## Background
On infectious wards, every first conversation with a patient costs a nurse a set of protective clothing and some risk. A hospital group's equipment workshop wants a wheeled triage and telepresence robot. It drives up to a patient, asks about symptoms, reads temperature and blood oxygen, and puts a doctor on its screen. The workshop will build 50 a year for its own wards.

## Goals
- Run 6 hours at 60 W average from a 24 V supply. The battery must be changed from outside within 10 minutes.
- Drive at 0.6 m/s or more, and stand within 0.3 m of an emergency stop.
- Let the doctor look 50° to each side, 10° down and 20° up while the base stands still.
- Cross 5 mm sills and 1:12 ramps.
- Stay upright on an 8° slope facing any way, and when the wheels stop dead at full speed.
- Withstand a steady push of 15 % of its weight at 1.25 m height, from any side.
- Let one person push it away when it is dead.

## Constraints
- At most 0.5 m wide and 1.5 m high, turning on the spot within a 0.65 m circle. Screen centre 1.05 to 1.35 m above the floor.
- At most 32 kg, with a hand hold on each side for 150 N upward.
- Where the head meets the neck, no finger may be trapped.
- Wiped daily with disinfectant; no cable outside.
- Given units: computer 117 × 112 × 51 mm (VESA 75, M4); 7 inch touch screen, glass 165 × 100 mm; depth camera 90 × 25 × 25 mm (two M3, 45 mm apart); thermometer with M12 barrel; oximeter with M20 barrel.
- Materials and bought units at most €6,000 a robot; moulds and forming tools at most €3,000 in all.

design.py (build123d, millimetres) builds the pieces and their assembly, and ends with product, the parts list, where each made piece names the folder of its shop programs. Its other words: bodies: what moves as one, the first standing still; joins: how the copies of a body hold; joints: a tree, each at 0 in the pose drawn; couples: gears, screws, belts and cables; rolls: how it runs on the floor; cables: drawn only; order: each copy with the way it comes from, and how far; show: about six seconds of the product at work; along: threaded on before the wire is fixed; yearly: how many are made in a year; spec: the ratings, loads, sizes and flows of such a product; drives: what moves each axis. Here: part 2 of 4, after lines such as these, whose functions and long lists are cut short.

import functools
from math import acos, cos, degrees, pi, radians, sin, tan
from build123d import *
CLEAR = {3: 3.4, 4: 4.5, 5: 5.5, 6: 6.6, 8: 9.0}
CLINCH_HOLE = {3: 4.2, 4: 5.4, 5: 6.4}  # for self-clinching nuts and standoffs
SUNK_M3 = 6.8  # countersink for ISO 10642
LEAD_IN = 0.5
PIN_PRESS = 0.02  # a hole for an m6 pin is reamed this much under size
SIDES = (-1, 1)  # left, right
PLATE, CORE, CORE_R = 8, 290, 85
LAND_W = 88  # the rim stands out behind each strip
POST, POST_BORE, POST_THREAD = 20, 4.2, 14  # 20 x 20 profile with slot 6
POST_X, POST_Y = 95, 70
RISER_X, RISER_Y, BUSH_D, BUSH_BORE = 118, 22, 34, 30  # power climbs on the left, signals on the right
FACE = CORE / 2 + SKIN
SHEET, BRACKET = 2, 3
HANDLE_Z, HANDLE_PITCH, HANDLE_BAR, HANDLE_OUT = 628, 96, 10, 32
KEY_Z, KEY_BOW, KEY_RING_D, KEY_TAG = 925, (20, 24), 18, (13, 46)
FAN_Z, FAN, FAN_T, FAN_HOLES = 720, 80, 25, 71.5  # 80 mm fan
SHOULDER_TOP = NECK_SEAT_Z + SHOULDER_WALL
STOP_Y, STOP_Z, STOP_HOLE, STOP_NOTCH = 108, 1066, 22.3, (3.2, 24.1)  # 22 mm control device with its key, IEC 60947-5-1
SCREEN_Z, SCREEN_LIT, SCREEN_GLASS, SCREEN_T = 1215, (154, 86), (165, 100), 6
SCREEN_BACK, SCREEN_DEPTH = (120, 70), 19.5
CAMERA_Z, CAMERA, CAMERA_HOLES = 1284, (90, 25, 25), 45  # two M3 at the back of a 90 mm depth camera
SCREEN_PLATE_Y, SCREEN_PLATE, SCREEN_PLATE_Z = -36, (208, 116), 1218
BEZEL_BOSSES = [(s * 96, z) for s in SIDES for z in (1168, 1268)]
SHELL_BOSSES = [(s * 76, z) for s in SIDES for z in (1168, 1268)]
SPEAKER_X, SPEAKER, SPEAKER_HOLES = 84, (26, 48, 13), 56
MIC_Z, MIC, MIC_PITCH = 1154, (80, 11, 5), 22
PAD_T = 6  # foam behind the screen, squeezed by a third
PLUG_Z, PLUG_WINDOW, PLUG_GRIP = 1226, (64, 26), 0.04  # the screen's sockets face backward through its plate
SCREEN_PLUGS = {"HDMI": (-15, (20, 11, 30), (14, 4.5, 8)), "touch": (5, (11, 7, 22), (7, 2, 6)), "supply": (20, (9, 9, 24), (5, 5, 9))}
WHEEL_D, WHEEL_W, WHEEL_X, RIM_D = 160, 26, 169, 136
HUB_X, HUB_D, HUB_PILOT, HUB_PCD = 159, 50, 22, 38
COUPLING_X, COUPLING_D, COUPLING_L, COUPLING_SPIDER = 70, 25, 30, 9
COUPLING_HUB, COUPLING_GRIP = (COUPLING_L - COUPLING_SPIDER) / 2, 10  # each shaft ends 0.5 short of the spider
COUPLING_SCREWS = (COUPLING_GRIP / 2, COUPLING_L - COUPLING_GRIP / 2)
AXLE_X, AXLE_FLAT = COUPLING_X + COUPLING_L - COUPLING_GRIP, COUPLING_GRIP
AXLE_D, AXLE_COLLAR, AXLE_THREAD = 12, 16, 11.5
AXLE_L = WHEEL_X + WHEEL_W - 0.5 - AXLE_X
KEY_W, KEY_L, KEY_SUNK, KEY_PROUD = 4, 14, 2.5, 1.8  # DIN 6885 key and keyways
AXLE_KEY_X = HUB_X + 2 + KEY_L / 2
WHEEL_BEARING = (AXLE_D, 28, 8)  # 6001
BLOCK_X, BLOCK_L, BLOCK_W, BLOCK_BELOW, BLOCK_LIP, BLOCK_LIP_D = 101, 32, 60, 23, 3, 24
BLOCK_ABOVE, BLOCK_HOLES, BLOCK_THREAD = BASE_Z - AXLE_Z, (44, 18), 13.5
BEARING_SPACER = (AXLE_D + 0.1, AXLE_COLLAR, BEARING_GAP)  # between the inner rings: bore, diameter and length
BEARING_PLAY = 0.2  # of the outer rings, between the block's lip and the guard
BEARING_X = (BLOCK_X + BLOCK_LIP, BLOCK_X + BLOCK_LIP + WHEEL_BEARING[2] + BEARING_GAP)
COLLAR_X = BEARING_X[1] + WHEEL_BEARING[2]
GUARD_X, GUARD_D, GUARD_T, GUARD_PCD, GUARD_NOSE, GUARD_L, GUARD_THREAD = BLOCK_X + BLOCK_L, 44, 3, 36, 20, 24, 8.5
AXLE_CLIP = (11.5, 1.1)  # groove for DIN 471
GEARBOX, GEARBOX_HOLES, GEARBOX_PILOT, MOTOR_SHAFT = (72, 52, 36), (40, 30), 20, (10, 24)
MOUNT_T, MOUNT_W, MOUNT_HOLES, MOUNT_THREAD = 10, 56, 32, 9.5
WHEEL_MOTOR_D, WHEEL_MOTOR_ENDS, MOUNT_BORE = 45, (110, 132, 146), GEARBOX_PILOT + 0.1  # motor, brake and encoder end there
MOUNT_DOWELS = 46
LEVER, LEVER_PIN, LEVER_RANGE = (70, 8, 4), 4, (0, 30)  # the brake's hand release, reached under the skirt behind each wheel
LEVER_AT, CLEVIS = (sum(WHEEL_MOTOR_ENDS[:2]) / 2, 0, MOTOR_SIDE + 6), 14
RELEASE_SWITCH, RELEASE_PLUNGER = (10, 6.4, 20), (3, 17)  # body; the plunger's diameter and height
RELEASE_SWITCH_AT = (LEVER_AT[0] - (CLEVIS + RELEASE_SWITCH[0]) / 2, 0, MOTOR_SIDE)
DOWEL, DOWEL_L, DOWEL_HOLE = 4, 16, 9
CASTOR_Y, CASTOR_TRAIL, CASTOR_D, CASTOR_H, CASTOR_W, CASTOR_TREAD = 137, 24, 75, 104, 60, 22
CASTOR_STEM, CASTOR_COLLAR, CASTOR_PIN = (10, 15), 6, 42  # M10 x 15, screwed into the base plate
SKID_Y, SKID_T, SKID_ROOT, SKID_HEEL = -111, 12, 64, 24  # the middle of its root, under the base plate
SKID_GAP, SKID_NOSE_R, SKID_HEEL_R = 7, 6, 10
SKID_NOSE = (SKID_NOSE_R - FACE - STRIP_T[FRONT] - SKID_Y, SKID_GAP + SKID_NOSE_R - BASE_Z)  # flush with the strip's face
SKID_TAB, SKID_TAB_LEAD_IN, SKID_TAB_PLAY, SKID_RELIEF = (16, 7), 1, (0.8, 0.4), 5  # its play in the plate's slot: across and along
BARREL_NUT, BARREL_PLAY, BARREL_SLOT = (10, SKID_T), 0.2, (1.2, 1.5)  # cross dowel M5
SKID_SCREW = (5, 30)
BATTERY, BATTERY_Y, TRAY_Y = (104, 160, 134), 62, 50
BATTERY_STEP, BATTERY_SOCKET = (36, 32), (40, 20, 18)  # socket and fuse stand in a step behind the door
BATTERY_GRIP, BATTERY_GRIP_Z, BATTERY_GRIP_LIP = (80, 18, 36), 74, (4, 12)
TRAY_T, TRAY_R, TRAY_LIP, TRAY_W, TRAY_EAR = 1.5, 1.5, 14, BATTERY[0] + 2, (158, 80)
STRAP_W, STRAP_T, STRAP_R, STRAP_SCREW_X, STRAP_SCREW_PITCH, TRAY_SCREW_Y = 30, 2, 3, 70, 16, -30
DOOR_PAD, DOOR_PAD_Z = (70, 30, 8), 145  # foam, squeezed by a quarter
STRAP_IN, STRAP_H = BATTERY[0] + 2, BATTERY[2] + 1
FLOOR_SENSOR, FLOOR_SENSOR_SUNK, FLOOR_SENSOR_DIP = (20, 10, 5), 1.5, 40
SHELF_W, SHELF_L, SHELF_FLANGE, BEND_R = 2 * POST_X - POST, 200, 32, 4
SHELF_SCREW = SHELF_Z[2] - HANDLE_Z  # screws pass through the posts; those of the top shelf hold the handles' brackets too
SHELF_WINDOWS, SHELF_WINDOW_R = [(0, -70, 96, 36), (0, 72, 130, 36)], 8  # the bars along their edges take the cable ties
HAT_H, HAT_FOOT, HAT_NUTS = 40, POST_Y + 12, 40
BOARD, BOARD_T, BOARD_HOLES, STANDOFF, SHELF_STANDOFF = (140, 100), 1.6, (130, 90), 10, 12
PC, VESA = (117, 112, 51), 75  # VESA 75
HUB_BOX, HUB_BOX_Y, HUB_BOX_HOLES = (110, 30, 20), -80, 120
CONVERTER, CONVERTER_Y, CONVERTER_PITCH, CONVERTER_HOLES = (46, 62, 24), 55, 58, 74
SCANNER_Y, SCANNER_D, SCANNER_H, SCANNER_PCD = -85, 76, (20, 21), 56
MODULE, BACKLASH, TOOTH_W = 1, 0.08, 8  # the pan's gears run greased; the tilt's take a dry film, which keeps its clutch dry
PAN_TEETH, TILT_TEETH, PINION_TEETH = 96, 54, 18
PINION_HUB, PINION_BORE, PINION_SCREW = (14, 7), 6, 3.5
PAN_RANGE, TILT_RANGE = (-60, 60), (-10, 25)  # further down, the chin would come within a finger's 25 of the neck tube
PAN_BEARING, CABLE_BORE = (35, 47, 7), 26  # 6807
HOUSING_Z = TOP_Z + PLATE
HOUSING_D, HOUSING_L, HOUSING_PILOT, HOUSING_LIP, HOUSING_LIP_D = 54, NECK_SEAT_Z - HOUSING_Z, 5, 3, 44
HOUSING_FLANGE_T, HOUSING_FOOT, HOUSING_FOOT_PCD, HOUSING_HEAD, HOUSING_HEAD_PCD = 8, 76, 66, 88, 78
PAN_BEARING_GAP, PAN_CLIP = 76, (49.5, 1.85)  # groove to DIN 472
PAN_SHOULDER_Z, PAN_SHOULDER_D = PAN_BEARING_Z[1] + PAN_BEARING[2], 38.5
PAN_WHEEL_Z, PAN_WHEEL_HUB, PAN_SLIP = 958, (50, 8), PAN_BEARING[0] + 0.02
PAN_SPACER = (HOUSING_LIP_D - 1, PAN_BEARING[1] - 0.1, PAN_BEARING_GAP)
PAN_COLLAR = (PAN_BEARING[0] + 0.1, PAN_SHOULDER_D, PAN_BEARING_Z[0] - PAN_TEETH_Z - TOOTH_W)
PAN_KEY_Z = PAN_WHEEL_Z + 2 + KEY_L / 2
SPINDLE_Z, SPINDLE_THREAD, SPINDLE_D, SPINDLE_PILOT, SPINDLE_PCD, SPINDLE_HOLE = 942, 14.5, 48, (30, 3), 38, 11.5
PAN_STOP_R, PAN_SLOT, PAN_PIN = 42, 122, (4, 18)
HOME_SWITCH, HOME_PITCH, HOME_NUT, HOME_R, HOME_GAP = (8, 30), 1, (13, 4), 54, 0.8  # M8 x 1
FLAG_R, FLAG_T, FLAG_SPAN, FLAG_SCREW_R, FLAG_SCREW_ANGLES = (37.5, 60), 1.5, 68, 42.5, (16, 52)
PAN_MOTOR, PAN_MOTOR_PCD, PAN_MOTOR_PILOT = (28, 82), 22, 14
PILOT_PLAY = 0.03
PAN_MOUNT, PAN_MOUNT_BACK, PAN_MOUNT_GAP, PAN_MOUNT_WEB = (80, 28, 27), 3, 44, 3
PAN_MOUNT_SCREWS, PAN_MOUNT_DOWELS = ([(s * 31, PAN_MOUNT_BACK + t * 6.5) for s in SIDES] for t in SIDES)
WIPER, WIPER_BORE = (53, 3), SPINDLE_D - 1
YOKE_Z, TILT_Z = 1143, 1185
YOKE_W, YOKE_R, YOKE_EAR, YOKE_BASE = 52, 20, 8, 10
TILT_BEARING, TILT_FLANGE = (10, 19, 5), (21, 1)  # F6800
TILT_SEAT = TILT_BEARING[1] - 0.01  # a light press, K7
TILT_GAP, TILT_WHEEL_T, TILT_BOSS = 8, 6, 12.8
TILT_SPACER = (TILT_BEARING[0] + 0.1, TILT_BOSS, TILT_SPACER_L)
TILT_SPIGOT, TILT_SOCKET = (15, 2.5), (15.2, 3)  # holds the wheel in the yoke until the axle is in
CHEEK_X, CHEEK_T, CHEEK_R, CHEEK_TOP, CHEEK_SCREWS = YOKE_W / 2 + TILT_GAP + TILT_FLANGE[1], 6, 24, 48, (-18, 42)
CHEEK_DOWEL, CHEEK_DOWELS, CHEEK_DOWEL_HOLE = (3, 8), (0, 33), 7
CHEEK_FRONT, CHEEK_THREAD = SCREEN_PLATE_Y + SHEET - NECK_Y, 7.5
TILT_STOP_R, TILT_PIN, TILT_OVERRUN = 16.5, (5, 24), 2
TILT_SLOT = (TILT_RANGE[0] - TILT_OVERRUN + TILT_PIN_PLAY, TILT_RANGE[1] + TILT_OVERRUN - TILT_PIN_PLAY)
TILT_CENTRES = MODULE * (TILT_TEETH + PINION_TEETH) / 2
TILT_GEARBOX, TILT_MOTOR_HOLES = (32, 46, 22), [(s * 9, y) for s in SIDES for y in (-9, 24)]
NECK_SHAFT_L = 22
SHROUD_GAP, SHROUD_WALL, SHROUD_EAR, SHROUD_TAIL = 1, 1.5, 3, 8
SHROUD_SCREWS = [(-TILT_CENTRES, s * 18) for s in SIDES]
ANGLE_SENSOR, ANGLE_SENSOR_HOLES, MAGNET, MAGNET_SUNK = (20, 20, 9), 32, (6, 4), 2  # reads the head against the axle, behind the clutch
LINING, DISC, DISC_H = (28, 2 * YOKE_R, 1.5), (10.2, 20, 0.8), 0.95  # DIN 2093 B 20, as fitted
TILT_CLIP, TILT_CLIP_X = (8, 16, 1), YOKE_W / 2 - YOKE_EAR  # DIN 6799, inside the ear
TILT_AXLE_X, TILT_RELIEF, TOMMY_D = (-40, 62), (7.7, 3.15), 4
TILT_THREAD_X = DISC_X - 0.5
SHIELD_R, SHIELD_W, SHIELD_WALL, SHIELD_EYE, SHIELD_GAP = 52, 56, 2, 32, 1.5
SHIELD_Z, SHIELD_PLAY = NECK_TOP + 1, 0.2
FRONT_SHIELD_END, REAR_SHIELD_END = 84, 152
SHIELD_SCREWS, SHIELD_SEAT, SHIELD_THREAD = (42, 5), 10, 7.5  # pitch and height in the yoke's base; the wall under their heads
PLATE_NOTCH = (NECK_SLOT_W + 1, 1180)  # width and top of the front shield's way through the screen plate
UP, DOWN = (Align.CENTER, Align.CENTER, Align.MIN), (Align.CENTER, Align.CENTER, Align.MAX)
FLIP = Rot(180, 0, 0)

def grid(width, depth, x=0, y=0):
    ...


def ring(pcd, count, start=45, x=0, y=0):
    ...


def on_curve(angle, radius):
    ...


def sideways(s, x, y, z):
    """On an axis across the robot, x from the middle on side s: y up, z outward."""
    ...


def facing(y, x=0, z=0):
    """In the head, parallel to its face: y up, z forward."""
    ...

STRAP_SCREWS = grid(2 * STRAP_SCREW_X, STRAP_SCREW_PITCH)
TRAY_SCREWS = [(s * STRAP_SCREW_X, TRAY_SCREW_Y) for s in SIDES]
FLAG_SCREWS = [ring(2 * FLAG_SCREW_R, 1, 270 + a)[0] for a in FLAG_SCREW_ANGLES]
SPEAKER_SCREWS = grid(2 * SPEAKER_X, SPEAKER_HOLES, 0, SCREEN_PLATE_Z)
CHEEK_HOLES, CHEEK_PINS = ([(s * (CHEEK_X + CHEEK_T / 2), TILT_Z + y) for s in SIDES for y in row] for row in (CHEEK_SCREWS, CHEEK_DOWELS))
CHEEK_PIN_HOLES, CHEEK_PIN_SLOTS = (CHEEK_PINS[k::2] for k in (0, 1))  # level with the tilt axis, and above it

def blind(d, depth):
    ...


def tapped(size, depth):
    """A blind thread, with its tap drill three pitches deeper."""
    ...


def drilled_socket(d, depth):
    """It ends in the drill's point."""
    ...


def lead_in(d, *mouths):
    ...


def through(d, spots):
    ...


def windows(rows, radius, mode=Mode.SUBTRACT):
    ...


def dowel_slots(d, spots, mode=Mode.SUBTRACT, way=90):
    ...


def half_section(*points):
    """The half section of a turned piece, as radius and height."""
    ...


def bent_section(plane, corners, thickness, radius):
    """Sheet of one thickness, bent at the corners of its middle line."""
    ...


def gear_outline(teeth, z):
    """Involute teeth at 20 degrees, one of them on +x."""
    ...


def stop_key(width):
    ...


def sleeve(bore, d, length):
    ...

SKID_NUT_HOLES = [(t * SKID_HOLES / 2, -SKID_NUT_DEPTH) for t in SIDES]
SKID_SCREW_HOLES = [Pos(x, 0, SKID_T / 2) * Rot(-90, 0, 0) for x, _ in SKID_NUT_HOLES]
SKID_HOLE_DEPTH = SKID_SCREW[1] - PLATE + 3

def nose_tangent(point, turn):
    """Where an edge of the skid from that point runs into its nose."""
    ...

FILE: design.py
def skid_outline():
    """x points backward and y up, from the middle of the root."""
    front, rear, heel = (-SKID_ROOT / 2, 0), (SKID_ROOT / 2, 0), (SKID_ROOT / 2, -SKID_HEEL)
    with BuildSketch() as outline:
        Polygon(front, nose_tangent(front, 1), nose_tangent(heel, -1), heel, rear, align=None)
        fillet(outline.vertices().sort_by_distance(heel)[0], SKID_HEEL_R)
        with Locations(SKID_NOSE):
            Circle(SKID_NOSE_R)
        Rectangle(*SKID_TAB, align=(Align.CENTER, Align.MIN))
        chamfer(outline.vertices().group_by(Axis.Y)[-1], SKID_TAB_LEAD_IN)
        with GridLocations(SKID_TAB[0] + SKID_RELIEF, 0, 2, 1):
            Circle(SKID_RELIEF / 2, mode=Mode.SUBTRACT)
    return outline.sketch


def make_anti_tip_skid():
    with BuildPart() as skid:
        extrude(skid_outline(), amount=SKID_T)
        through(BARREL_NUT[0] + BARREL_PLAY, SKID_NUT_HOLES)
        with Locations(*SKID_SCREW_HOLES):
            drilled_socket(CLEAR[5], SKID_HOLE_DEPTH)
    return skid.part


HUB_BOX_SCREWS = [(s * HUB_BOX_HOLES / 2, HUB_BOX_Y) for s in SIDES]
SHELF_HOLES = [(grid(*BOARD_HOLES) + HUB_BOX_SCREWS, CLINCH_HOLE[3]), (grid(VESA, VESA), CLEAR[4])]
SHELF_WINDOW = 50


def make_shelf():
    """Its top is at z = 0; the flanges lie against the posts."""
    x, middle = (SHELF_W - SHEET) / 2, -SHEET / 2
    with BuildPart() as shelf:
        extrude(bent_section(Plane.XZ, [(-x, -SHELF_FLANGE), (-x, middle), (x, middle), (x, -SHELF_FLANGE)], SHEET, BEND_R), amount=SHELF_L / 2, both=True)
        for spots, d in SHELF_HOLES:
            through(d, spots)
        through(SHELF_WINDOW, [(0, 0)])
        with BuildSketch():
            windows(SHELF_WINDOWS, SHELF_WINDOW_R, Mode.ADD)
        extrude(amount=-SHEET, mode=Mode.SUBTRACT)
        through(CLINCH_HOLE[5], [sideways(1, 0, t * POST_Y, -SHELF_SCREW) for t in SIDES])
    return shelf.part


HAT_DEPTH = FACE - POST_X - POST / 2


def make_handle_bracket():
    """A hat from post to post that backs the side strip; its crown is at z = 0."""
    x, crown, foot = (LAND_W - BRACKET) / 2, -BRACKET / 2, BRACKET / 2 - HAT_DEPTH
    with BuildPart() as hat:
        extrude(bent_section(Plane.XZ, [(-HAT_FOOT, foot), (-x, foot), (-x, crown), (x, crown), (x, foot), (HAT_FOOT, foot)], BRACKET, BEND_R), amount=HAT_H / 2, both=True)
        through(CLINCH_HOLE[4], [(s * HAT_NUTS / 2, 0) for s in SIDES])
        through(CLEAR[5], [(s * POST_Y, 0) for s in SIDES])
    return hat.part


TRAY_FRONT, TRAY_REAR = (BATTERY_Y - TRAY_Y + t * BATTERY[1] / 2 for t in SIDES)


def make_battery_tray():
    lip = TRAY_FRONT - TRAY_T / 2
    with BuildPart() as tray:
        extrude(bent_section(Plane.YZ, [(lip, TRAY_LIP), (lip, TRAY_T / 2), (TRAY_REAR, TRAY_T / 2)], TRAY_T, TRAY_R), amount=TRAY_W / 2, both=True)
        with BuildSketch():
            RectangleRounded(*TRAY_EAR, 4)
        extrude(amount=TRAY_T)
        through(CLEAR[4], STRAP_SCREWS + TRAY_SCREWS)
    return tray.part


def make_battery_strap():
    x, foot, crown = (STRAP_IN + STRAP_T) / 2, STRAP_T / 2, STRAP_H + STRAP_T / 2
    with BuildPart() as strap:
        extrude(bent_section(Plane.XZ, [(-TRAY_EAR[0] / 2, foot), (-x, foot), (-x, crown), (x, crown), (x, foot), (TRAY_EAR[0] / 2, foot)], STRAP_T, STRAP_R), amount=STRAP_W / 2, both=True)
        through(CLEAR[4], STRAP_SCREWS)
    return strap.part


def foam_pad(size):
    with BuildPart() as pad:
        with BuildSketch():
            RectangleRounded(*size[:2], 3)
        extrude(amount=size[2])
    return pad.part


def make_door_pad():
    """Keeps the battery against the tray's lip."""
    return foam_pad(DOOR_PAD)


def bare_board():
    with BuildPart() as board:
        with BuildSketch():
            Rectangle(*BOARD)
        extrude(amount=BOARD_T)
        through(3.2, grid(*BOARD_HOLES))
    return board.part


def make_power_board():
    return bare_board()


def make_drive_board():
    return bare_board()


def make_neck_board():
    return bare_board()


# Wheel drive

def hanger_outline(width, below):
    """A block that hangs under the base plate, about the axle."""
    with BuildSketch() as outline:
        with Locations((0, (BLOCK_ABOVE - below) / 2)):
            Rectangle(width, BLOCK_ABOVE + below)
        fillet(outline.vertices().group_by(Axis.Y)[0], 6)
    return outline.sketch


def hanger_top(x, z):
    return Pos(x, BLOCK_ABOVE, z) * Rot(-90, 0, 0)


def make_bearing_block():
    with BuildPart() as block:
        extrude(hanger_outline(BLOCK_W, BLOCK_BELOW), amount=BLOCK_L)
        through(BLOCK_LIP_D, [(0, 0)])
        with Locations((0, 0, BLOCK_L)):
            blind(WHEEL_BEARING[1], BLOCK_L - BLOCK_LIP)
        lead_in(WHEEL_BEARING[1], (0, 0, BLOCK_L))
        with Locations((0, 0, BLOCK_L)), Locations(*ring(GUARD_PCD, 3, 90)):
            tapped(3, GUARD_THREAD)
        with Locations(*[hanger_top(x, z) for x, z in grid(*BLOCK_HOLES, 0, BLOCK_L / 2)]):
            tapped(6, BLOCK_THREAD)
        with Locations(*[hanger_top(s * BLOCK_HOLES[0] / 2, BLOCK_L / 2) for s in SIDES]):
            blind(DOWEL - PIN_PRESS, DOWEL_HOLE)
    return block.part


def make_motor_mount():
    with BuildPart() as mount:
        extrude(hanger_outline(MOUNT_W, BLOCK_BELOW), amount=MOUNT_T)
        through(MOUNT_BORE, [(0, 0)])
        lead_in(MOUNT_BORE, FLIP)
        through(CLEAR[4], grid(*GEARBOX_HOLES))
        with Locations(*[hanger_top(s * MOUNT_HOLES / 2, MOUNT_T / 2) for s in SIDES]):
            tapped(5, MOUNT_THREAD)
        with Locations(*[hanger_top(s * MOUNT_DOWELS / 2, MOUNT_T / 2) for s in SIDES]):
            blind(DOWEL - PIN_PRESS, DOWEL_HOLE)
    return mount.part


def make_bearing_spacer():
    return sleeve(*BEARING_SPACER)


GUARD_PILOT, GUARD_BORE = GUARD_X - COLLAR_X - BEARING_PLAY, AXLE_COLLAR + 0.6


def make_hair_guard():
    """Shuts the bearings in, and runs round the axle out to the hub."""
    bore, relief, pilot = GUARD_BORE / 2, BLOCK_LIP_D / 2, WHEEL_BEARING[1] / 2 - 0.05
    with BuildPart() as guard:
        revolve(half_section((bore, 1 - GUARD_PILOT), (relief, 1 - GUARD_PILOT), (relief, -GUARD_PILOT), (pilot - 0.3, -GUARD_PILOT), (pilot, 0.3 - GUARD_PILOT), (pilot, 0),
                             (GUARD_D / 2, 0), (GUARD_D / 2, GUARD_T), (GUARD_NOSE / 2, GUARD_T), (GUARD_NOSE / 2, GUARD_L), (bore, GUARD_L)))
        through(CLEAR[3], ring(GUARD_PCD, 3, 90))
    return guard.part


def keyway(radius, z):
    """A key seat on the -y side of a shaft."""
    with BuildSketch(Pos(0, KEY_SUNK - radius, z) * Rot(90, 0, 0)) as seat:
        SlotOverall(KEY_L + 0.4, KEY_W, rotation=90)
    return seat.sketch


AXLE_SLIP, AXLE_SEAT = AXLE_D - 0.02, AXLE_D + 0.01  # the bearing seats are m5
AXLE_GROOVE = BEARING_X[0] - AXLE_X - AXLE_CLIP[1]


def make_wheel_axle():
    r, seat, collar, end, c = AXLE_D / 2, AXLE_SEAT / 2, AXLE_COLLAR / 2, AXLE_SLIP / 2, LEAD_IN
    with BuildPart() as axle:
        revolve(half_section((0, 0), (end - c, 0), (end, c), (end, AXLE_GROOVE), (AXLE_CLIP[0] / 2, AXLE_GROOVE), (AXLE_CLIP[0] / 2, AXLE_GROOVE + AXLE_CLIP[1]),
                             (seat, AXLE_GROOVE + AXLE_CLIP[1]), (seat, COLLAR_X - AXLE_X), (collar, COLLAR_X - AXLE_X), (collar, HUB_X - AXLE_X), (end, HUB_X - AXLE_X),
                             (end, AXLE_L - c), (end - c, AXLE_L), (0, AXLE_L)))
        with Locations((0, 1 - r)):
            Box(AXLE_D, 2, AXLE_FLAT, align=(Align.CENTER, Align.MAX, Align.MIN), mode=Mode.SUBTRACT)  # for the coupling's set screw
        extrude(keyway(r, AXLE_KEY_X - AXLE_X), amount=KEY_W, mode=Mode.SUBTRACT)
        with Locations((0, 0, AXLE_L)):
            tapped(5, AXLE_THREAD)
    return axle.part


HUB_L = WHEEL_X + WHEEL_W - HUB_X


def make_wheel_hub():
    bore, pilot, flange, c = AXLE_D / 2, HUB_PILOT / 2 - 0.05, WHEEL_X - HUB_X, LEAD_IN
    with BuildPart() as hub:
        revolve(half_section((bore, c), (bore + c, 0), (HUB_D / 2 - c, 0), (HUB_D / 2, c), (HUB_D / 2, flange), (pilot, flange), (pilot, HUB_L - c), (pilot - c, HUB_L), (bore, HUB_L)))
        Box(KEY_W, bore + KEY_PROUD, HUB_L, align=(Align.CENTER, Align.MAX, Align.MIN), mode=Mode.SUBTRACT)
        through(4, ring(HUB_PCD, 4))
    return hub.part


# Pan joint

def make_pan_housing():
    body, foot, head, seat, lip = HOUSING_D / 2, HOUSING_FOOT / 2, HOUSING_HEAD / 2, PAN_BEARING[1] / 2, HOUSING_LIP_D / 2
    groove, flange, floor, c = PAN_SHOULDER_Z - HOUSING_Z, HOUSING_FLANGE_T, HOUSING_LIP - HOUSING_PILOT, LEAD_IN
    with BuildPart() as housing:
        revolve(half_section((lip, -HOUSING_PILOT), (body - c, -HOUSING_PILOT), (body, c - HOUSING_PILOT), (body, 0), (foot, 0), (foot, flange), (body, flange),
                             (body, HOUSING_L - flange), (head, HOUSING_L - flange), (head, HOUSING_L), (seat + c, HOUSING_L), (seat, HOUSING_L - c),
                             (seat, groove + PAN_CLIP[1]), (PAN_CLIP[0] / 2, groove + PAN_CLIP[1]), (PAN_CLIP[0] / 2, groove), (seat, groove), (seat, floor), (lip, floor)))
        with Locations(*[Pos(x, y, flange) for x, y in ring(HOUSING_FOOT_PCD, 4)], *[Pos(x, y, HOUSING_L) for x, y in ring(HOUSING_HEAD_PCD, 4)]):
            blind(4, flange)
    return housing.part


def make_pan_spacer():
    return sleeve(*PAN_SPACER)


def make_pan_collar():
    return sleeve(*PAN_COLLAR)


SPINDLE_L, SPINDLE_SLIP, SPINDLE_RELIEF = YOKE_Z - SPINDLE_Z, PAN_BEARING[0] - 0.02, (32.6, 3.15)
SPINDLE_STEP = SHOULDER_TOP - 1 - SPINDLE_Z


def make_pan_spindle():
    bore, seat, relief, pilot, c = CABLE_BORE / 2, SPINDLE_SLIP / 2, SPINDLE_RELIEF[0] / 2, SPINDLE_PILOT[0] / 2 - 0.03, LEAD_IN
    major, shoulder, top, thread_end = PAN_BEARING[0] / 2, PAN_SHOULDER_Z - SPINDLE_Z, SPINDLE_L + SPINDLE_PILOT[1], SPINDLE_THREAD + SPINDLE_RELIEF[1]
    with BuildPart() as spindle:
        revolve(half_section((bore, c), (bore + c, 0), (major - 1, 0), (major, 1), (major, SPINDLE_THREAD), (relief, SPINDLE_THREAD), (relief, thread_end), (seat, thread_end), (seat, shoulder),
                             (PAN_SHOULDER_D / 2, shoulder), (PAN_SHOULDER_D / 2, SPINDLE_STEP), (SPINDLE_D / 2, SPINDLE_STEP), (SPINDLE_D / 2, SPINDLE_L),
                             (pilot, SPINDLE_L), (pilot, top - c), (pilot - c, top), (bore + c, top), (bore, top - c)))
        extrude(keyway(PAN_BEARING[0] / 2, PAN_KEY_Z - SPINDLE_Z), amount=KEY_W, mode=Mode.SUBTRACT)
        with Locations((0, 0, SPINDLE_L)), Locations(*ring(SPINDLE_PCD, 4)):
            tapped(4, SPINDLE_HOLE)
    return spindle.part


def make_pan_wheel():
    hub_d, hub_l = PAN_WHEEL_HUB
    with BuildPart() as wheel:
        Cylinder(hub_d / 2, hub_l, align=UP)
        extrude(gear_outline(PAN_TEETH, hub_l), amount=TOOTH_W)
        through(PAN_SLIP, [(0, 0)])
        lead_in(PAN_SLIP, (0, 0, hub_l + TOOTH_W))
        Box(KEY_W, PAN_SLIP / 2 + KEY_PROUD, hub_l + TOOTH_W, align=(Align.CENTER, Align.MAX, Align.MIN), mode=Mode.SUBTRACT)
        through(PAN_PIN[0] - PIN_PRESS, [(0, -PAN_STOP_R)])
        through(3, FLAG_SCREWS)
    return wheel.part


def sector(radius, start, end, mode=Mode.ADD):
    """A fan about the origin that takes in all of that radius between two angles."""
    Polygon((0, 0), *[ring(4 * radius, 1, start + (end - start) * k / 3)[0] for k in range(4)], align=None, mode=mode)


def make_home_flag():
    """The notch in its switching edge lies round the stop pin."""
    with BuildPart() as flag:
        with BuildSketch() as outline:
            Circle(FLAG_R[1])
            Circle(FLAG_R[0], mode=Mode.SUBTRACT)
            sector(FLAG_R[1], 270, 270 + FLAG_SPAN, Mode.INTERSECT)
            fillet(outline.vertices(), 1)
            with Locations((0, -PAN_STOP_R)):
                Circle(PAN_PIN[0] / 2 + 0.2, mode=Mode.SUBTRACT)
        extrude(amount=FLAG_T)
        through(CLEAR[3], FLAG_SCREWS)
    return flag.part


def make_pinion():
    hub_d, hub_l = PINION_HUB
    with BuildPart() as pinion:
        Cylinder(hub_d / 2, hub_l, align=UP)
        extrude(gear_outline(PINION_TEETH, hub_l), amount=TOOTH_W)
        through(PINION_BORE, [(0, 0)])
        lead_in(PINION_BORE, FLIP, Pos(0, 0, hub_l + TOOTH_W))
        with Locations(Pos(0, 0, PINION_SCREW) * on_curve(180, hub_d / 2)):
            blind(3, hub_d / 2)
    return pinion.part


def pan_mount_outline():
    with BuildSketch(Pos(0, PAN_MOUNT_BACK)) as outline:
        RectangleRounded(*PAN_MOUNT[:2], 4)
    return outline.sketch


def make_pan_motor_mount():
    """A bridge under the top deck, with the pinion between its legs."""
    height = PAN_MOUNT[2]
    with BuildPart() as mount:
        extrude(pan_mount_outline(), amount=height)
        with Locations((0, PAN_MOUNT_BACK, PAN_MOUNT_WEB)):
            Box(PAN_MOUNT_GAP, PAN_MOUNT[1], height, align=UP, mode=Mode.SUBTRACT)
        through(PAN_MOTOR_PILOT + PILOT_PLAY, [(0, 0)])
        lead_in(PAN_MOTOR_PILOT + PILOT_PLAY, FLIP)
        through(CLEAR[3], ring(PAN_MOTOR_PCD, 2, 0))
        through(CLEAR[5], PAN_MOUNT_SCREWS)
        with Locations(*[(x, y, height) for x, y in PAN_MOUNT_DOWELS]):
            blind(DOWEL - PIN_PRESS, DOWEL_HOLE)
    return mount.part


def make_neck_wiper():
    with BuildPart() as wiper:
        with BuildSketch():
            Circle(WIPER[0] / 2)
            Circle(WIPER_BORE / 2, mode=Mode.SUBTRACT)
        extrude(amount=WIPER[1])
    return wiper.part


# Tilt joint and the head's frame

YOKE_AXIS = TILT_Z - YOKE_Z
TILT_SCREW_X = -(YOKE_W - YOKE_EAR) / 2
SHIELD_THREADS = [Pos(s * SHIELD_SCREWS[0] / 2, t * YOKE_R, SHIELD_SCREWS[1]) * Rot(-90 * t, 0, 0) for t in SIDES for s in SIDES]  # front, then rear


def yoke_outline():
    with BuildSketch(Plane.YZ) as outline:
        Rectangle(2 * YOKE_R, YOKE_AXIS, align=(Align.CENTER, Align.MIN))
        with Locations((0, YOKE_AXIS)):
            Circle(YOKE_R)
    return outline.sketch

def make_yoke():
    with BuildPart() as yoke:
        extrude(yoke_outline(), amount=YOKE_W / 2, both=True)
        with Locations((0, 0, YOKE_BASE)):
            Box(YOKE_W - 2 * YOKE_EAR, 2 * YOKE_R, YOKE_AXIS + YOKE_R, align=UP, mode=Mode.SUBTRACT)
        through(SPINDLE_PILOT[0], [(0, 0)])
        lead_in(SPINDLE_PILOT[0], FLIP)
        through(CLEAR[4], ring(SPINDLE_PCD, 4))
        through(TILT_BEARING[0], [sideways(1, 0, 0, YOKE_AXIS)])
        lead_in(TILT_BEARING[0], sideways(-1, YOKE_W / 2, 0, YOKE_AXIS))
        with Locations(sideways(-1, YOKE_W / 2, 0, YOKE_AXIS - TILT_STOP_R)):
            blind(TILT_PIN[0] - PIN_PRESS, YOKE_EAR)
        with Locations(sideways(1, YOKE_W / 2, 0, YOKE_AXIS)):
            blind(*TILT_SOCKET)
        with Locations((TILT_SCREW_X, 0, YOKE_AXIS + YOKE_R)):
            blind(4, YOKE_R)
        with Locations(*SHIELD_THREADS):
            tapped(3, SHIELD_THREAD)
    return yoke.part


def neck_shield(way, end):
    """One half of the drum, about the tilt axis; way is -1 ahead and 1 behind. It sits on the yoke's base, between two thin sides."""
    middle, floor = Plane.YZ * Pos(0, YOKE_AXIS), SHIELD_Z - YOKE_Z
    with BuildPart() as shield:
        with BuildSketch(middle):
            Circle(SHIELD_R)
            Circle(SHIELD_EYE, mode=Mode.SUBTRACT)
            sector(SHIELD_R, *sorted((270, 270 + way * end)), Mode.INTERSECT)
            with Locations((0, floor - YOKE_AXIS)):
                Rectangle(2 * SHIELD_R, SHIELD_R, align=(Align.CENTER, Align.MAX), mode=Mode.SUBTRACT)
            Rectangle(SHIELD_PLAY, 2 * SHIELD_R, mode=Mode.SUBTRACT)  # the seam
        extrude(amount=SHIELD_W / 2, both=True)
        with BuildSketch(middle):
            Circle(SHIELD_R - SHIELD_WALL)
            with Locations((0, YOKE_BASE - YOKE_AXIS)):
                Rectangle(2 * SHIELD_R, SHIELD_R, align=(Align.CENTER, Align.MAX), mode=Mode.SUBTRACT)
        extrude(amount=SHIELD_W / 2 - SHIELD_WALL, both=True, mode=Mode.SUBTRACT)
        Box(YOKE_W + 2 * SHIELD_PLAY, 2 * YOKE_R, 2 * YOKE_AXIS, mode=Mode.SUBTRACT)
        with Locations((0, 0, LEAD_IN)):
            blind(SPINDLE_D + 1, YOKE_BASE)
        for place in (place for place in SHIELD_THREADS if place.position.Y * way > 0):
            with Locations(place * Pos(0, 0, SHIELD_SEAT)):
                blind(CLEAR[3], SHIELD_SEAT)
                Cylinder(3, SHIELD_R - YOKE_R, align=UP, mode=Mode.SUBTRACT)
    return shield.part


def make_front_shield():
    """Its sides stand clear of the pinion's guard when the head is on its lower stop."""
    low = 180 - TILT_RANGE[0] + TILT_OVERRUN
    with BuildPart() as shield:
        add(neck_shield(-1, FRONT_SHIELD_END))
        with BuildSketch(Plane.YZ * Pos(0, YOKE_AXIS) * Rot(0, 0, low)):
            with Locations((TILT_CENTRES, 0)):
                Circle(MODULE * (PINION_TEETH + 2) / 2 + SHROUD_WALL + 2 * SHROUD_GAP)
            Rectangle(SHIELD_R, SHIELD_R, align=(Align.MIN, Align.MAX))
            Circle(SHIELD_R - SHIELD_WALL, mode=Mode.INTERSECT)
        extrude(amount=SHIELD_W / 2, both=True, mode=Mode.SUBTRACT)
    return shield.part


def make_rear_shield():
    return neck_shield(1, REAR_SHIELD_END)


TILT_SLIP, TILT_GROOVE, TILT_CLIP_GROOVE = TILT_BEARING[0] - 0.02, (9, 4.15), 1.1
TILT_GROOVES = {"set screw": (TILT_GROOVE[0], TILT_SCREW_X - TILT_GROOVE[1] / 2, TILT_SCREW_X + TILT_GROOVE[1] / 2),
                "clip": (TILT_CLIP[0], TILT_CLIP_X - TILT_CLIP[2], TILT_CLIP_X - TILT_CLIP[2] + TILT_CLIP_GROOVE),
                "thread relief": (TILT_RELIEF[0], TILT_THREAD_X - TILT_RELIEF[1], TILT_THREAD_X)}  # diameter, from and to
TOMMY_HOLE = on_curve(90, TILT_SLIP / 2)  # a pin in it holds the axle while the clutch is set


def make_tilt_axle():
    (left, right), r, major, c = TILT_AXLE_X, TILT_SLIP / 2, TILT_BEARING[0] / 2, LEAD_IN
    with BuildPart() as axle:
        revolve(half_section((0, left), (r - c, left), (r, left + c), (r, TILT_THREAD_X), (major, TILT_THREAD_X), (major, right - 1), (major - 1, right), (0, right)))
        for d, start, end in TILT_GROOVES.values():
            revolve(half_section((d / 2, start), (2 * r, start), (2 * r, end), (d / 2, end)), mode=Mode.SUBTRACT)
        through(TOMMY_D, [TOMMY_HOLE])
        with Locations(Pos(0, 0, left) * FLIP):
            blind(MAGNET[0] + 0.1, MAGNET_SUNK)
    return axle.part


def make_tilt_spacer():
    return sleeve(*TILT_SPACER)


LINING_SEAT = (LINING[0] - 0.2, LINING[2] - 0.5)


def make_tilt_wheel():
    """The yoke's face is at z = 0; the lining lies round a step, between it and the teeth."""
    (spigot, length), (seat, step), face, c = TILT_SPIGOT, LINING_SEAT, LINING[2], LEAD_IN
    with BuildPart() as wheel:
        extrude(gear_outline(TILT_TEETH, face), amount=TILT_WHEEL_T)
        revolve(half_section((0, -length), (spigot / 2 - c, -length), (spigot / 2, c - length), (spigot / 2, face - step), (seat / 2, face - step), (seat / 2, face),
                             (TILT_BOSS / 2, face), (TILT_BOSS / 2, TILT_GAP), (0, TILT_GAP)))
        through(TILT_BEARING[0], [(0, 0)])
        lead_in(TILT_BEARING[0], Pos(0, 0, -length) * FLIP)
    return wheel.part


CHEEK_THREADS, CHEEK_DOWEL_HOLES = ([Pos(CHEEK_FRONT, y, CHEEK_T / 2) * Rot(0, -90, 0) for y in row] for row in (CHEEK_SCREWS, CHEEK_DOWELS))
CHEEK_FACE_THREADS = [*SHROUD_SCREWS, *ring(ANGLE_SENSOR_HOLES, 2, 0)]  # for the guard on the right cheek, and the sensor on the left


def make_cheek():
    """Carries the head on one bearing; x points backward from the tilt axis."""
    with BuildPart() as cheek:
        with BuildSketch():
            Circle(CHEEK_R)
            Polygon((CHEEK_FRONT, -CHEEK_R), (0, -CHEEK_R), (CHEEK_R * cos(radians(45)), CHEEK_R * sin(radians(45))),
                    (CHEEK_R * 2 ** 0.5 - CHEEK_TOP, CHEEK_TOP), (CHEEK_FRONT, CHEEK_TOP), align=None)
            SlotArc(Edge.make_circle(TILT_STOP_R, start_angle=270 + TILT_SLOT[0], end_angle=270 + TILT_SLOT[1]), CHEEK_T, mode=Mode.SUBTRACT)  # hard stops of the tilt
        extrude(amount=CHEEK_T)
        through(TILT_SEAT, [(0, 0)])
        lead_in(TILT_SEAT, FLIP, Pos(0, 0, CHEEK_T))
        through(PINION_HUB[0], [(-TILT_CENTRES, 0)])
        with Locations(*[Pos(x - TILT_CENTRES, y) * FLIP for x, y in TILT_MOTOR_HOLES]):
            CounterSinkHole(CLEAR[3] / 2, SUNK_M3 / 2, counter_sink_angle=90)
        with Locations(*CHEEK_THREADS):
            tapped(3, CHEEK_THREAD)
        with Locations(*CHEEK_DOWEL_HOLES):
            blind(CHEEK_DOWEL[0] - PIN_PRESS, CHEEK_DOWEL_HOLE)
        through(3, CHEEK_FACE_THREADS)
    return cheek.part


def make_gear_guard():
    """Lies on the right cheek's inner face, at z = 0, and is open to the back; x points backward from the tilt axis."""
    wheel, pinion, hub = (d / 2 + SHROUD_GAP for d in (MODULE * (TILT_TEETH + 2), MODULE * (PINION_TEETH + 2), PINION_HUB[0]))
    teeth, end = CHEEK_X - YOKE_W / 2 + 1, CHEEK_X - YOKE_W / 2 + PINION_HUB[1] + 1
    with BuildPart() as guard:
        with BuildSketch():
            Circle(wheel + SHROUD_WALL)
            with Locations((SHROUD_TAIL, 0)):
                Rectangle(2 * wheel, 3 * wheel, align=(Align.MIN, Align.CENTER), mode=Mode.SUBTRACT)
            with Locations((-TILT_CENTRES, 0)):
                Circle(pinion + SHROUD_WALL)
        extrude(amount=-teeth - SHROUD_WALL)
        with BuildSketch(Pos(-TILT_CENTRES, 0)):
            Circle(hub + SHROUD_WALL)
        extrude(amount=-end - SHROUD_WALL)
        with BuildSketch(Pos(-TILT_CENTRES, 0)):
            SlotCenterToCenter(2 * SHROUD_SCREWS[1][1], 9, rotation=90)
        extrude(amount=-SHROUD_EAR)
        blind(2 * wheel, teeth)
        with Locations((-TILT_CENTRES, 0)):
            blind(2 * pinion, teeth)
            blind(2 * hub, end)
        Box(wheel, 2 * (wheel - SHROUD_GAP / 2), teeth, align=(Align.MIN, Align.CENTER, Align.MAX), mode=Mode.SUBTRACT)  # the wheel's way in
        with BuildSketch(*[Rot(0, 0, a) * Pos(-YOKE_R - 1, 0, 1.5 - teeth) for a in (0, TILT_RANGE[0] - TILT_OVERRUN)]):
            Rectangle(3 * wheel, 3 * wheel, align=(Align.MIN, Align.MAX))
        extrude(amount=-end, mode=Mode.SUBTRACT)  # the yoke's swing
        with BuildSketch(Pos(-YOKE_R - 1, 0, 1.5 - teeth)):
            Rectangle(3 * wheel, 3 * wheel, align=Align.MIN)
        extrude(amount=-end, mode=Mode.SUBTRACT)
        through(CLEAR[3], SHROUD_SCREWS)
    return guard.part


def make_screen_plate():
    """Presses the screen home and carries all that is in the head; its front is at z = SHEET."""
    with BuildPart() as plate:
        with BuildSketch(Pos(0, -SCREEN_PLATE_Z)):
            with Locations((0, SCREEN_PLATE_Z)):
                RectangleRounded(*SCREEN_PLATE, 8)
            with Locations((0, CAMERA_Z - 10)):
                RectangleRounded(CAMERA[0], CAMERA[1] + 20, 6)
            with Locations((0, PLUG_Z)):
                RectangleRounded(*PLUG_WINDOW, 5, mode=Mode.SUBTRACT)
            with Locations((0, CAMERA_Z)):
                RectangleRounded(20, 12, 4, mode=Mode.SUBTRACT)  # for the camera's plug
            with Locations((0, SCREEN_Z - 15)):
                SlotOverall(PLUG_WINDOW[0], 10, mode=Mode.SUBTRACT)  # cooling
            with Locations((0, PLATE_NOTCH[1])):
                RectangleRounded(PLATE_NOTCH[0], SCREEN_PLATE[1], 1, align=(Align.CENTER, Align.MAX), mode=Mode.SUBTRACT)
            with Locations(*CHEEK_PIN_HOLES):
                Circle(CHEEK_DOWEL[0] / 2, mode=Mode.SUBTRACT)
            dowel_slots(CHEEK_DOWEL[0], CHEEK_PIN_SLOTS)
            with Locations(*BEZEL_BOSSES, *CHEEK_HOLES, *[(s * CAMERA_HOLES / 2, CAMERA_Z) for s in SIDES]):
                Circle(CLEAR[3] / 2, mode=Mode.SUBTRACT)
            with Locations(*SHELL_BOSSES, *SPEAKER_SCREWS):
                Circle(CLINCH_HOLE[3] / 2, mode=Mode.SUBTRACT)
        extrude(amount=SHEET)
    return plate.part


def make_screen_pad():
    with BuildPart() as pad:
        with BuildSketch():
            RectangleRounded(*SCREEN_BACK, 3)
            RectangleRounded(SCREEN_BACK[0] - 20, SCREEN_BACK[1] - 20, 3, mode=Mode.SUBTRACT)
        extrude(amount=PAD_T)
    return pad.part


# Bought units, by their outer sizes; their insides are left out

def tube(bore, d, length):
    with BuildPart() as plain:
        Cylinder(d / 2, length, align=UP)
        Hole(bore / 2)
    return plain.part


def make_wheel_core():
    web, boss, rim = 6, HUB_D + 2, 5
    with BuildPart() as core:
        Cylinder(RIM_D / 2, WHEEL_W, align=UP)
        with BuildSketch(Plane.XY, Plane.XY.offset((WHEEL_W + web) / 2)):
            Circle(RIM_D / 2 - rim)
            Circle(boss / 2, mode=Mode.SUBTRACT)
            with PolarLocations(0, 3):
                Rectangle(RIM_D, 4, mode=Mode.SUBTRACT)
        extrude(amount=(WHEEL_W - web) / 2, mode=Mode.SUBTRACT)
        through(HUB_PILOT, [(0, 0)])
        through(CLEAR[4], ring(HUB_PCD, 4))
    return core.part


def make_tyre():
    with BuildPart() as tyre:
        Cylinder(WHEEL_D / 2, WHEEL_W, align=UP)
        fillet(tyre.edges().filter_by(GeomType.CIRCLE), 4)
        Hole(RIM_D / 2)
    return tyre.part


def make_wheel_motor():
    """Right-angle gear motor with brake: its face is at z = 0, and its motor lies along x."""
    length, height, depth = GEARBOX
    nose = height / 2
    with BuildPart() as motor:
        with BuildSketch(Pos(length / 2 - nose, 0)):
            RectangleRounded(length, height, 6)
        extrude(amount=-depth)
        Cylinder(GEARBOX_PILOT / 2, 3, align=UP)
        with Locations(Pos(length - nose, 0, -depth / 2) * Rot(0, 90, 0)):
            for d, end in zip((WHEEL_MOTOR_D, WHEEL_MOTOR_D - 2, 34), WHEEL_MOTOR_ENDS):  # motor, brake, encoder
                Cylinder(d / 2, end - length + nose, align=UP)
        with Locations(Pos(LEVER_AT) * Pos(0, 0, LEVER[1] / 2)):  # the lever's clevis
            Box(CLEVIS, 3 * LEVER[2], CLEVIS, align=DOWN)
            Box(CLEVIS, LEVER[2] + 0.2, LEVER[1] + 1, align=DOWN, mode=Mode.SUBTRACT)
        with Locations(RELEASE_SWITCH_AT):  # the switch's seat
            Box(*RELEASE_SWITCH[:2], 3, align=DOWN)
        with Locations(Pos(LEVER_AT) * Rot(90, 0, 0)):
            Cylinder(LEVER_PIN / 2, 3 * LEVER[2])
        with Locations((0, 0, 3)):
            blind(MOTOR_SHAFT[0] + 0.1, 23.5)
        with Locations(*grid(*GEARBOX_HOLES)):
            blind(4, 8)
    return motor.part


def make_brake_lever():
    with BuildPart() as lever:
        with BuildSketch(Plane.XZ):
            with Locations((0, (LEVER[0] - LEVER[1]) / 2)):
                SlotOverall(*LEVER[:2], rotation=90)
            Circle(LEVER_PIN / 2 + 0.03, mode=Mode.SUBTRACT)
        extrude(amount=LEVER[2] / 2, both=True)
    return lever.part


def make_release_switch():
    d, height = RELEASE_PLUNGER
    with BuildPart() as switch:
        Box(*RELEASE_SWITCH, align=UP)
        with Locations(Pos(RELEASE_SWITCH[0] / 2, 0, height) * Rot(0, 90, 0)):
            Cylinder(d / 2, (CLEVIS - LEVER[1]) / 2, align=UP)
    return switch.part


def output_shaft(d, inside, length, flat, turn=0):
    with BuildPart() as shaft:
        with Locations((0, 0, -inside)):
            Cylinder(d / 2, inside + length, align=UP)
        with Locations(Rot(0, 0, turn) * Pos(0, flat - d / 2, 4)):
            Box(d, d, length, align=(Align.CENTER, Align.MAX, Align.MIN), mode=Mode.SUBTRACT)
    return shaft.part


def make_wheel_motor_shaft():
    return output_shaft(MOTOR_SHAFT[0], 20, MOTOR_SHAFT[1], 1)


def make_neck_motor_shaft():
    return output_shaft(PINION_BORE - 0.02, 10, NECK_SHAFT_L, 0.5, 180)


def make_coupling():
    with BuildPart() as coupling:
        Cylinder(COUPLING_D / 2, COUPLING_L, align=UP)
        with Locations((0, 0, COUPLING_L / 2)), PolarLocations(COUPLING_D / 2, 4, 45):
            Box(2, 3, COUPLING_SPIDER, mode=Mode.SUBTRACT)  # the solid spider between the jaws
        with Locations(FLIP):
            blind(MOTOR_SHAFT[0], COUPLING_HUB)
        with Locations((0, 0, COUPLING_L)):
            blind(AXLE_D, COUPLING_HUB)
        with Locations(*[Pos(0, 0, z) * on_curve(0, COUPLING_D / 2) for z in COUPLING_SCREWS]):
            blind(4, COUPLING_D / 2)
    return coupling.part


def make_pan_motor():
    with BuildPart() as motor:
        Cylinder(PAN_MOTOR[0] / 2, 36, align=DOWN)
        Cylinder(PAN_MOTOR[0] / 2 - 1, PAN_MOTOR[1], align=DOWN)
        Cylinder(PAN_MOTOR_PILOT / 2, 2, align=UP)
        with Locations((0, 0, 2)):
            blind(PINION_BORE + 0.1, 12.5)
        with Locations(*ring(PAN_MOTOR_PCD, 2, 0)):
            blind(3, 6)
    return motor.part


def make_tilt_motor():
    width, length, depth = TILT_GEARBOX
    with BuildPart() as motor:
        with BuildSketch(Pos(0, length / 2 - 15)):
            RectangleRounded(width, length, 3)
        extrude(amount=depth)
        with Locations(Pos(0, length - 15, depth / 2 + 2) * Rot(-90, 0, 0)):
            Cylinder(12, 31, align=UP)
            Cylinder(10.5, 41, align=UP)  # encoder
        with Locations(FLIP):
            blind(PINION_BORE + 0.1, 10.5)
        with Locations(*[Pos(*p) * FLIP for p in TILT_MOTOR_HOLES]):
            blind(3, 6)
    return motor.part


def make_castor_stem():
    with BuildPart() as stem:
        extrude(hexagon(17), amount=-CASTOR_COLLAR)
        Cylinder(CASTOR_STEM[0] / 2, CASTOR_STEM[1], align=UP)
        Cylinder(5, CASTOR_PIN, align=DOWN)
    return stem.part


def make_castor_fork():
    axle = (CASTOR_TRAIL, CASTOR_D / 2 - CASTOR_H)
    with BuildPart() as fork:
        with Locations((0, 0, -CASTOR_COLLAR)):
            Cylinder(11, 18, align=DOWN)
        with BuildSketch(Plane.YZ):
            Polygon((-8, -9), (-8, -CASTOR_PIN - 5), (axle[0] - 3, axle[1] - 8), (axle[0] + 9, axle[1] + 1), (8, -9), align=None)
            with Locations(axle):
                Circle(10)
                Circle(4.05, mode=Mode.SUBTRACT)
        extrude(amount=7, both=True)
        blind(10.1, CASTOR_PIN + 0.5)
    return fork.part


def make_castor_wheels():
    with BuildPart() as wheels:
        with Locations(*[(0, 0, s * (CASTOR_W - CASTOR_TREAD) / 2) for s in SIDES]):
            Cylinder(CASTOR_D / 2, CASTOR_TREAD)
        fillet(wheels.edges().filter_by(GeomType.CIRCLE), 3)
        Cylinder(4, CASTOR_W)
    return wheels.part


def make_battery():
    with BuildPart() as battery:
        Box(*BATTERY, align=UP)
        fillet(battery.edges().filter_by(Axis.Z), 8)
        chamfer(battery.faces().sort_by(Axis.Z)[0].edges() + battery.faces().sort_by(Axis.Z)[-1].edges(), 2)
        with Locations((0, BATTERY[1] / 2 - BATTERY_STEP[0], BATTERY[2] - BATTERY_STEP[1])):
            Box(BATTERY[0], *BATTERY_STEP, align=(Align.CENTER, Align.MIN, Align.MIN), mode=Mode.SUBTRACT)
            Box(*BATTERY_SOCKET, align=(Align.MIN, Align.MIN, Align.MIN))  # keyed socket to the right, and fuse
        with Locations((0, BATTERY[1] / 2, BATTERY_GRIP_Z)):
            Box(*BATTERY_GRIP, align=(Align.CENTER, Align.MAX, Align.CENTER), mode=Mode.SUBTRACT)
            with Locations((0, 0, BATTERY_GRIP[2] / 2)):
                Box(BATTERY_GRIP[0], *BATTERY_GRIP_LIP, align=(Align.CENTER, Align.MAX, Align.MAX))  # the fingers hook behind it
    return battery.part


def eared_box(size, holes, hole_d, along_x=False):
    """A potted or boxed unit with a flat ear at each end."""
    spots = [(s * holes / 2, 0) if along_x else (0, s * holes / 2) for s in SIDES]
    with BuildPart() as unit:
        with BuildSketch():
            RectangleRounded(*size[:2], 3)
        extrude(amount=size[2])
        with BuildSketch():
            SlotCenterToCenter(holes, 10, rotation=0 if along_x else 90)
        extrude(amount=2)
        through(hole_d, spots)
    return unit.part


def make_converter():
    return eared_box(CONVERTER, CONVERTER_HOLES, CLEAR[4])


def make_usb_hub():
    return eared_box(HUB_BOX, HUB_BOX_HOLES, CLEAR[3], along_x=True)


def make_angle_sensor():
    with BuildPart() as sensor:
        add(eared_box(ANGLE_SENSOR, ANGLE_SENSOR_HOLES, CLEAR[3], along_x=True))
        with Locations(FLIP):
            blind(TILT_BOSS, 2)
    return sensor.part


def make_sensor_magnet():
    with BuildPart() as magnet:
        Cylinder(MAGNET[0] / 2, MAGNET[1], align=UP)
    return magnet.part


def make_home_switch():
    with BuildPart() as switch:
        Cylinder(HOME_SWITCH[0] / 2, HOME_SWITCH[1], align=UP)
        chamfer(switch.edges().filter_by(GeomType.CIRCLE), LEAD_IN)
    return switch.part


def make_floor_sensor():
    with BuildPart() as sensor:
        Box(*FLOOR_SENSOR, align=UP)
        with Locations(*[(s * 3, 0, FLOOR_SENSOR[2]) for s in SIDES]):
            blind(4, 0.5)  # emitter and lens
    return sensor.part


def screen_plug(name):
    _, body, tongue = SCREEN_PLUGS[name]
    with BuildPart() as plug:
        Box(*body, align=UP)
        fillet(plug.edges().filter_by(Axis.Z), 2)
        Box(*tongue, align=DOWN)
    return plug.part


def make_speaker():
    return eared_box(SPEAKER, SPEAKER_HOLES, CLEAR[3])


USB_PLUG, USB_GRIP = (12, 4.5, 10), 0.04  # USB type A, held by the socket's springs


def make_computer():
    with BuildPart() as pc:
        with BuildSketch():
            RectangleRounded(*PC[:2], 10)
        extrude(amount=PC[2])
        with Locations(*[Pos(*p) * FLIP for p in grid(VESA, VESA)]):
            blind(4, 7)
        with Locations(facing(-PC[1] / 2, -25, PC[2] / 2)):
            Box(USB_PLUG[0] - USB_GRIP, USB_PLUG[1] - USB_GRIP, USB_PLUG[2], align=DOWN, mode=Mode.SUBTRACT)
    return pc.part


def make_vision_stick():
    with BuildPart() as stick:
        Box(27, 14, 60, align=UP)
        fillet(stick.edges().filter_by(Axis.Z), 4)
        Box(*USB_PLUG, align=DOWN)
    return stick.part


def make_scanner_base():
    with BuildPart() as base:
        Cylinder(SCANNER_D / 2, SCANNER_H[0], align=UP)
        Cylinder(10, SCANNER_H[0] + 10, align=UP)
        with Locations(*[Pos(*p) * FLIP for p in ring(SCANNER_PCD, 4)]):
            blind(3, 6)
    return base.part


def make_scanner_head():
    with BuildPart() as head:
        Cylinder(SCANNER_D / 2 - 2, SCANNER_H[1] - 0.5, align=UP)
        chamfer(head.edges().filter_by(GeomType.CIRCLE).sort_by(Axis.Z)[-1], 4)
        with Locations(FLIP):
            blind(20.1, 9.5)
        with Locations(*[facing(-SCANNER_D / 2, s * 12, 9) for s in SIDES]):
            blind(10, 8)  # laser and lens
    return head.part


def make_fan():
    with BuildPart() as fan:
        with BuildSketch():
            RectangleRounded(FAN, FAN, 4)
            Circle(FAN / 2 - 2, mode=Mode.SUBTRACT)
            Circle(16)
        extrude(amount=FAN_T)
        with Locations((0, 0, FAN_T - 1.5)), PolarLocations(0, 2, 45, 180):
            Box(FAN, 4, 3)
        with Locations((0, 0, FAN_T / 2 - 2)), PolarLocations(25, 7):
            Box(22, 20, 1.2, rotation=(40, 0, 0))
        through(CLEAR[4], grid(FAN_HOLES, FAN_HOLES))
    return fan.part


def make_screen():
    with BuildPart() as screen:
        Box(*SCREEN_GLASS, SCREEN_T, align=DOWN)
        Box(*SCREEN_BACK, SCREEN_DEPTH, align=DOWN)
        for x, _, (width, height, depth) in SCREEN_PLUGS.values():  # sockets
            with Locations((x, PLUG_Z - SCREEN_Z, -SCREEN_DEPTH)):
                Box(width - PLUG_GRIP, height - PLUG_GRIP, depth, align=UP, mode=Mode.SUBTRACT)
    return screen.part


def make_depth_camera():
    with BuildPart() as camera:
        with BuildSketch():
            SlotOverall(*CAMERA[:2])
        extrude(amount=CAMERA[2])
        with Locations(*[(x, 0, CAMERA[2]) for x in (-33, -13, 17, 34)]):
            blind(9, 1.5)  # lenses and projector
        with Locations(*[Pos(s * CAMERA_HOLES / 2, 0) * FLIP for s in SIDES]):
            blind(3, 5)
    return camera.part


def make_microphones():
    with BuildPart() as array:
        Box(*MIC, align=DOWN)
        with GridLocations(MIC_PITCH, 0, 4, 1):
            blind(3, 1)
    return array.part


def make_handle():
    with BuildPart() as handle:
        Box(HANDLE_BAR, HANDLE_PITCH + HANDLE_BAR, HANDLE_OUT, align=UP)
        Box(HANDLE_BAR, HANDLE_PITCH - HANDLE_BAR, HANDLE_OUT - HANDLE_BAR, align=UP, mode=Mode.SUBTRACT)
        fillet(handle.edges().filter_by(Axis.X).group_by(Axis.Z)[1] + handle.edges().filter_by(Axis.X).group_by(Axis.Z)[2], 2)
        with Locations(*[Pos(0, s * HANDLE_PITCH / 2) * FLIP for s in SIDES]):
            blind(4, 10)
    return handle.part


def panel_device(d, length, head_d, head_t, eye=None):
    """A threaded barrel behind a panel, under a round head; eye is the diameter and depth of its lens or mouth."""
    with BuildPart() as device:
        Cylinder(head_d / 2, head_t, align=UP)
        chamfer(device.edges().filter_by(GeomType.CIRCLE).sort_by(Axis.Z)[-1], min(1, head_t / 3))
        Cylinder(d / 2, length, align=DOWN)
        if eye:
            with Locations((0, 0, head_t)):
                blind(*eye)
    return device.part


def make_thermometer():
    return panel_device(12, 26, 15, 2, (7, 2))


def make_oximeter():
    return panel_device(20, 26, 25, 2, (15, 3))


def make_sonar():
    return panel_device(16, 22, 20, 1.5, (13, 0.5))


def make_charge_socket():
    return panel_device(16, 18, 19, 6, (12, 8))


def make_reset_button():
    return panel_device(16, 24, 19, 3, (12, 0.5))


def make_key_switch():
    with BuildPart() as switch:
        add(panel_device(20, 30, 24, 4))
        with Locations((0, 0, 4)):
            Box(2, 8, 18, align=DOWN, mode=Mode.SUBTRACT)
    return switch.part


KEY_EYE = KEY_BOW[0] - 5


def make_key():
    with BuildPart() as key:
        with BuildSketch(Plane.YZ):
            with Locations((0, KEY_BOW[0] / 2)):
                RectangleRounded(KEY_BOW[1], KEY_BOW[0], 5)
            with Locations((-7, KEY_EYE)):
                Circle(2.5, mode=Mode.SUBTRACT)
        extrude(amount=1.5, both=True)
        Box(2, 8, 18, align=DOWN)
    return key.part


def make_key_ring():
    with BuildPart() as wire:
        Torus(KEY_RING_D / 2, 0.6)
    return wire.part


def make_key_tag():
    """Hangs from its eye, which is at the origin."""
    with BuildPart() as tag:
        with BuildSketch():
            with Locations((0, 5 - KEY_TAG[1] / 2)):
                RectangleRounded(*KEY_TAG, 4)
            Circle(2.5, mode=Mode.SUBTRACT)
        extrude(amount=1.5, both=True)
    return tag.part


def make_stop_button():
    with BuildPart() as button:
        Cylinder(20, 20, align=UP)
        fillet(button.edges().filter_by(GeomType.CIRCLE).sort_by(Axis.Z)[-1], 6)
        revolve(half_section((14, 0), (20, 0), (20, 10), (14, 10)), mode=Mode.SUBTRACT)
        Cylinder(11, 36, align=DOWN)
        extrude(stop_key(STOP_NOTCH[0] - 0.2), amount=-1.5)  # holds it while it is twisted to release
    return button.part


def make_cable_bush():
    bore, r, barb, tip = BUSH_BORE / 2, BUSH_D / 2 - 0.1, -PLATE - 0.3, -PLATE - 4
    with BuildPart() as bush:
        revolve(half_section((bore, tip), (r - 0.6, tip), (r + 0.6, barb), (r, barb), (r, 0), (r + 2, 0), (r + 2, 1.5), (bore, 1.5)))
        with PolarLocations(r, 8):
            Box(6, 1.5, -tip, align=DOWN, mode=Mode.SUBTRACT)
    return bush.part


# Standard parts

SCREW_HEADS = {"ISO4762": {3: (5.5, 3, 2.5), 4: (7, 4, 3), 5: (8.5, 5, 4), 6: (10, 6, 5)},
               "ISO7380": {3: (5.7, 1.65, 2), 4: (7.6, 2.2, 2.5), 5: (9.5, 2.75, 3)}, "ISO10642": {3: (6.7, 1.86, 2)}}


def hexagon(across, z=0):
    with BuildSketch(Plane.XY.offset(z)) as flats:
        RegularPolygon(across / 2, 6, major_radius=False)
    return flats.sketch


@functools.cache
def screw(kind, size, length):
    d, height, key = SCREW_HEADS[kind][size]
    r, top = size / 2, 0 if kind == "ISO10642" else height
    with BuildPart() as part:
        with BuildSketch(Plane.XZ):
            with BuildLine():
                Polyline((0, top), (0, -length), (0.8 * r, -length), (r, 0.2 * r - length), (r, top - height))
                if kind == "ISO4762":
                    Polyline((r, 0), (d / 2, 0), (d / 2, 0.9 * height), (0.45 * d, height), (0, height))
                elif kind == "ISO7380":
                    Polyline((r, 0), (d / 2, 0), (d / 2, 0.15 * height))
                    RadiusArc((d / 2, 0.15 * height), (0.65 * key, height), -0.6 * d)
                    Line((0.65 * key, height), (0, height))
                else:
                    Polyline((r, -height), (d / 2, 0), (0, 0))
            make_face()
        revolve()
        extrude(hexagon(key, top), amount=-0.55 * height, mode=Mode.SUBTRACT)
    return part.part


def set_screw(size, length):
    with BuildPart() as part:
        revolve(half_section((0, 0), (0, -length), (0.39 * size, -length), (size / 2, 0.12 * size - length), (size / 2, 0)))
        extrude(hexagon(size / 2), amount=-size / 2, mode=Mode.SUBTRACT)
    return part.part


def nut(size, across, height):
    with BuildPart() as part:
        extrude(hexagon(across), amount=height)
        Hole(size / 2)
    return part.part


def dowel(d, length):
    r, c = d / 2, min(d / 10, 0.4)
    with BuildPart() as part:
        revolve(half_section((0, 0), (r - c, 0), (r, c), (r, length - c), (r - c, length), (0, length)))
    return part.part


def clinch_nut(size, d, height):
    shank = CLINCH_HOLE[size]
    with BuildPart() as part:
        revolve(half_section((size / 2, -0.9), (shank / 2, -0.9), (shank / 2, 0), (d / 2, 0), (d / 2, height), (size / 2, height)))
    return part.part


FLANGED_SCREW, SCREW_FLANGE = (5, 25), (11.8, 1)  # ISO 7380-2


def make_shelf_screw():
    """Its flange spans the lips of the post's slot."""
    with BuildPart() as part:
        add(screw("ISO7380", *FLANGED_SCREW))
        Cylinder(SCREW_FLANGE[0] / 2, SCREW_FLANGE[1], align=UP)
    return part.part


def make_barrel_nut():
    """Its thread runs along z; the slot in its end shows which way."""
    with BuildPart() as part:
        Cylinder(BARREL_NUT[0] / 2, BARREL_NUT[1], rotation=(0, 90, 0))
        chamfer(part.edges().filter_by(GeomType.CIRCLE), LEAD_IN)
        Hole(SKID_SCREW[0] / 2)
        with Locations(sideways(1, BARREL_NUT[1] / 2, 0, 0)):
            Box(BARREL_SLOT[0], BARREL_NUT[0], BARREL_SLOT[1], align=DOWN, mode=Mode.SUBTRACT)
    return part.part


def make_parallel_key():
    with BuildPart() as key:
        with BuildSketch():
            SlotOverall(KEY_L, KEY_W, rotation=90)
        extrude(amount=KEY_W)
    return key.part
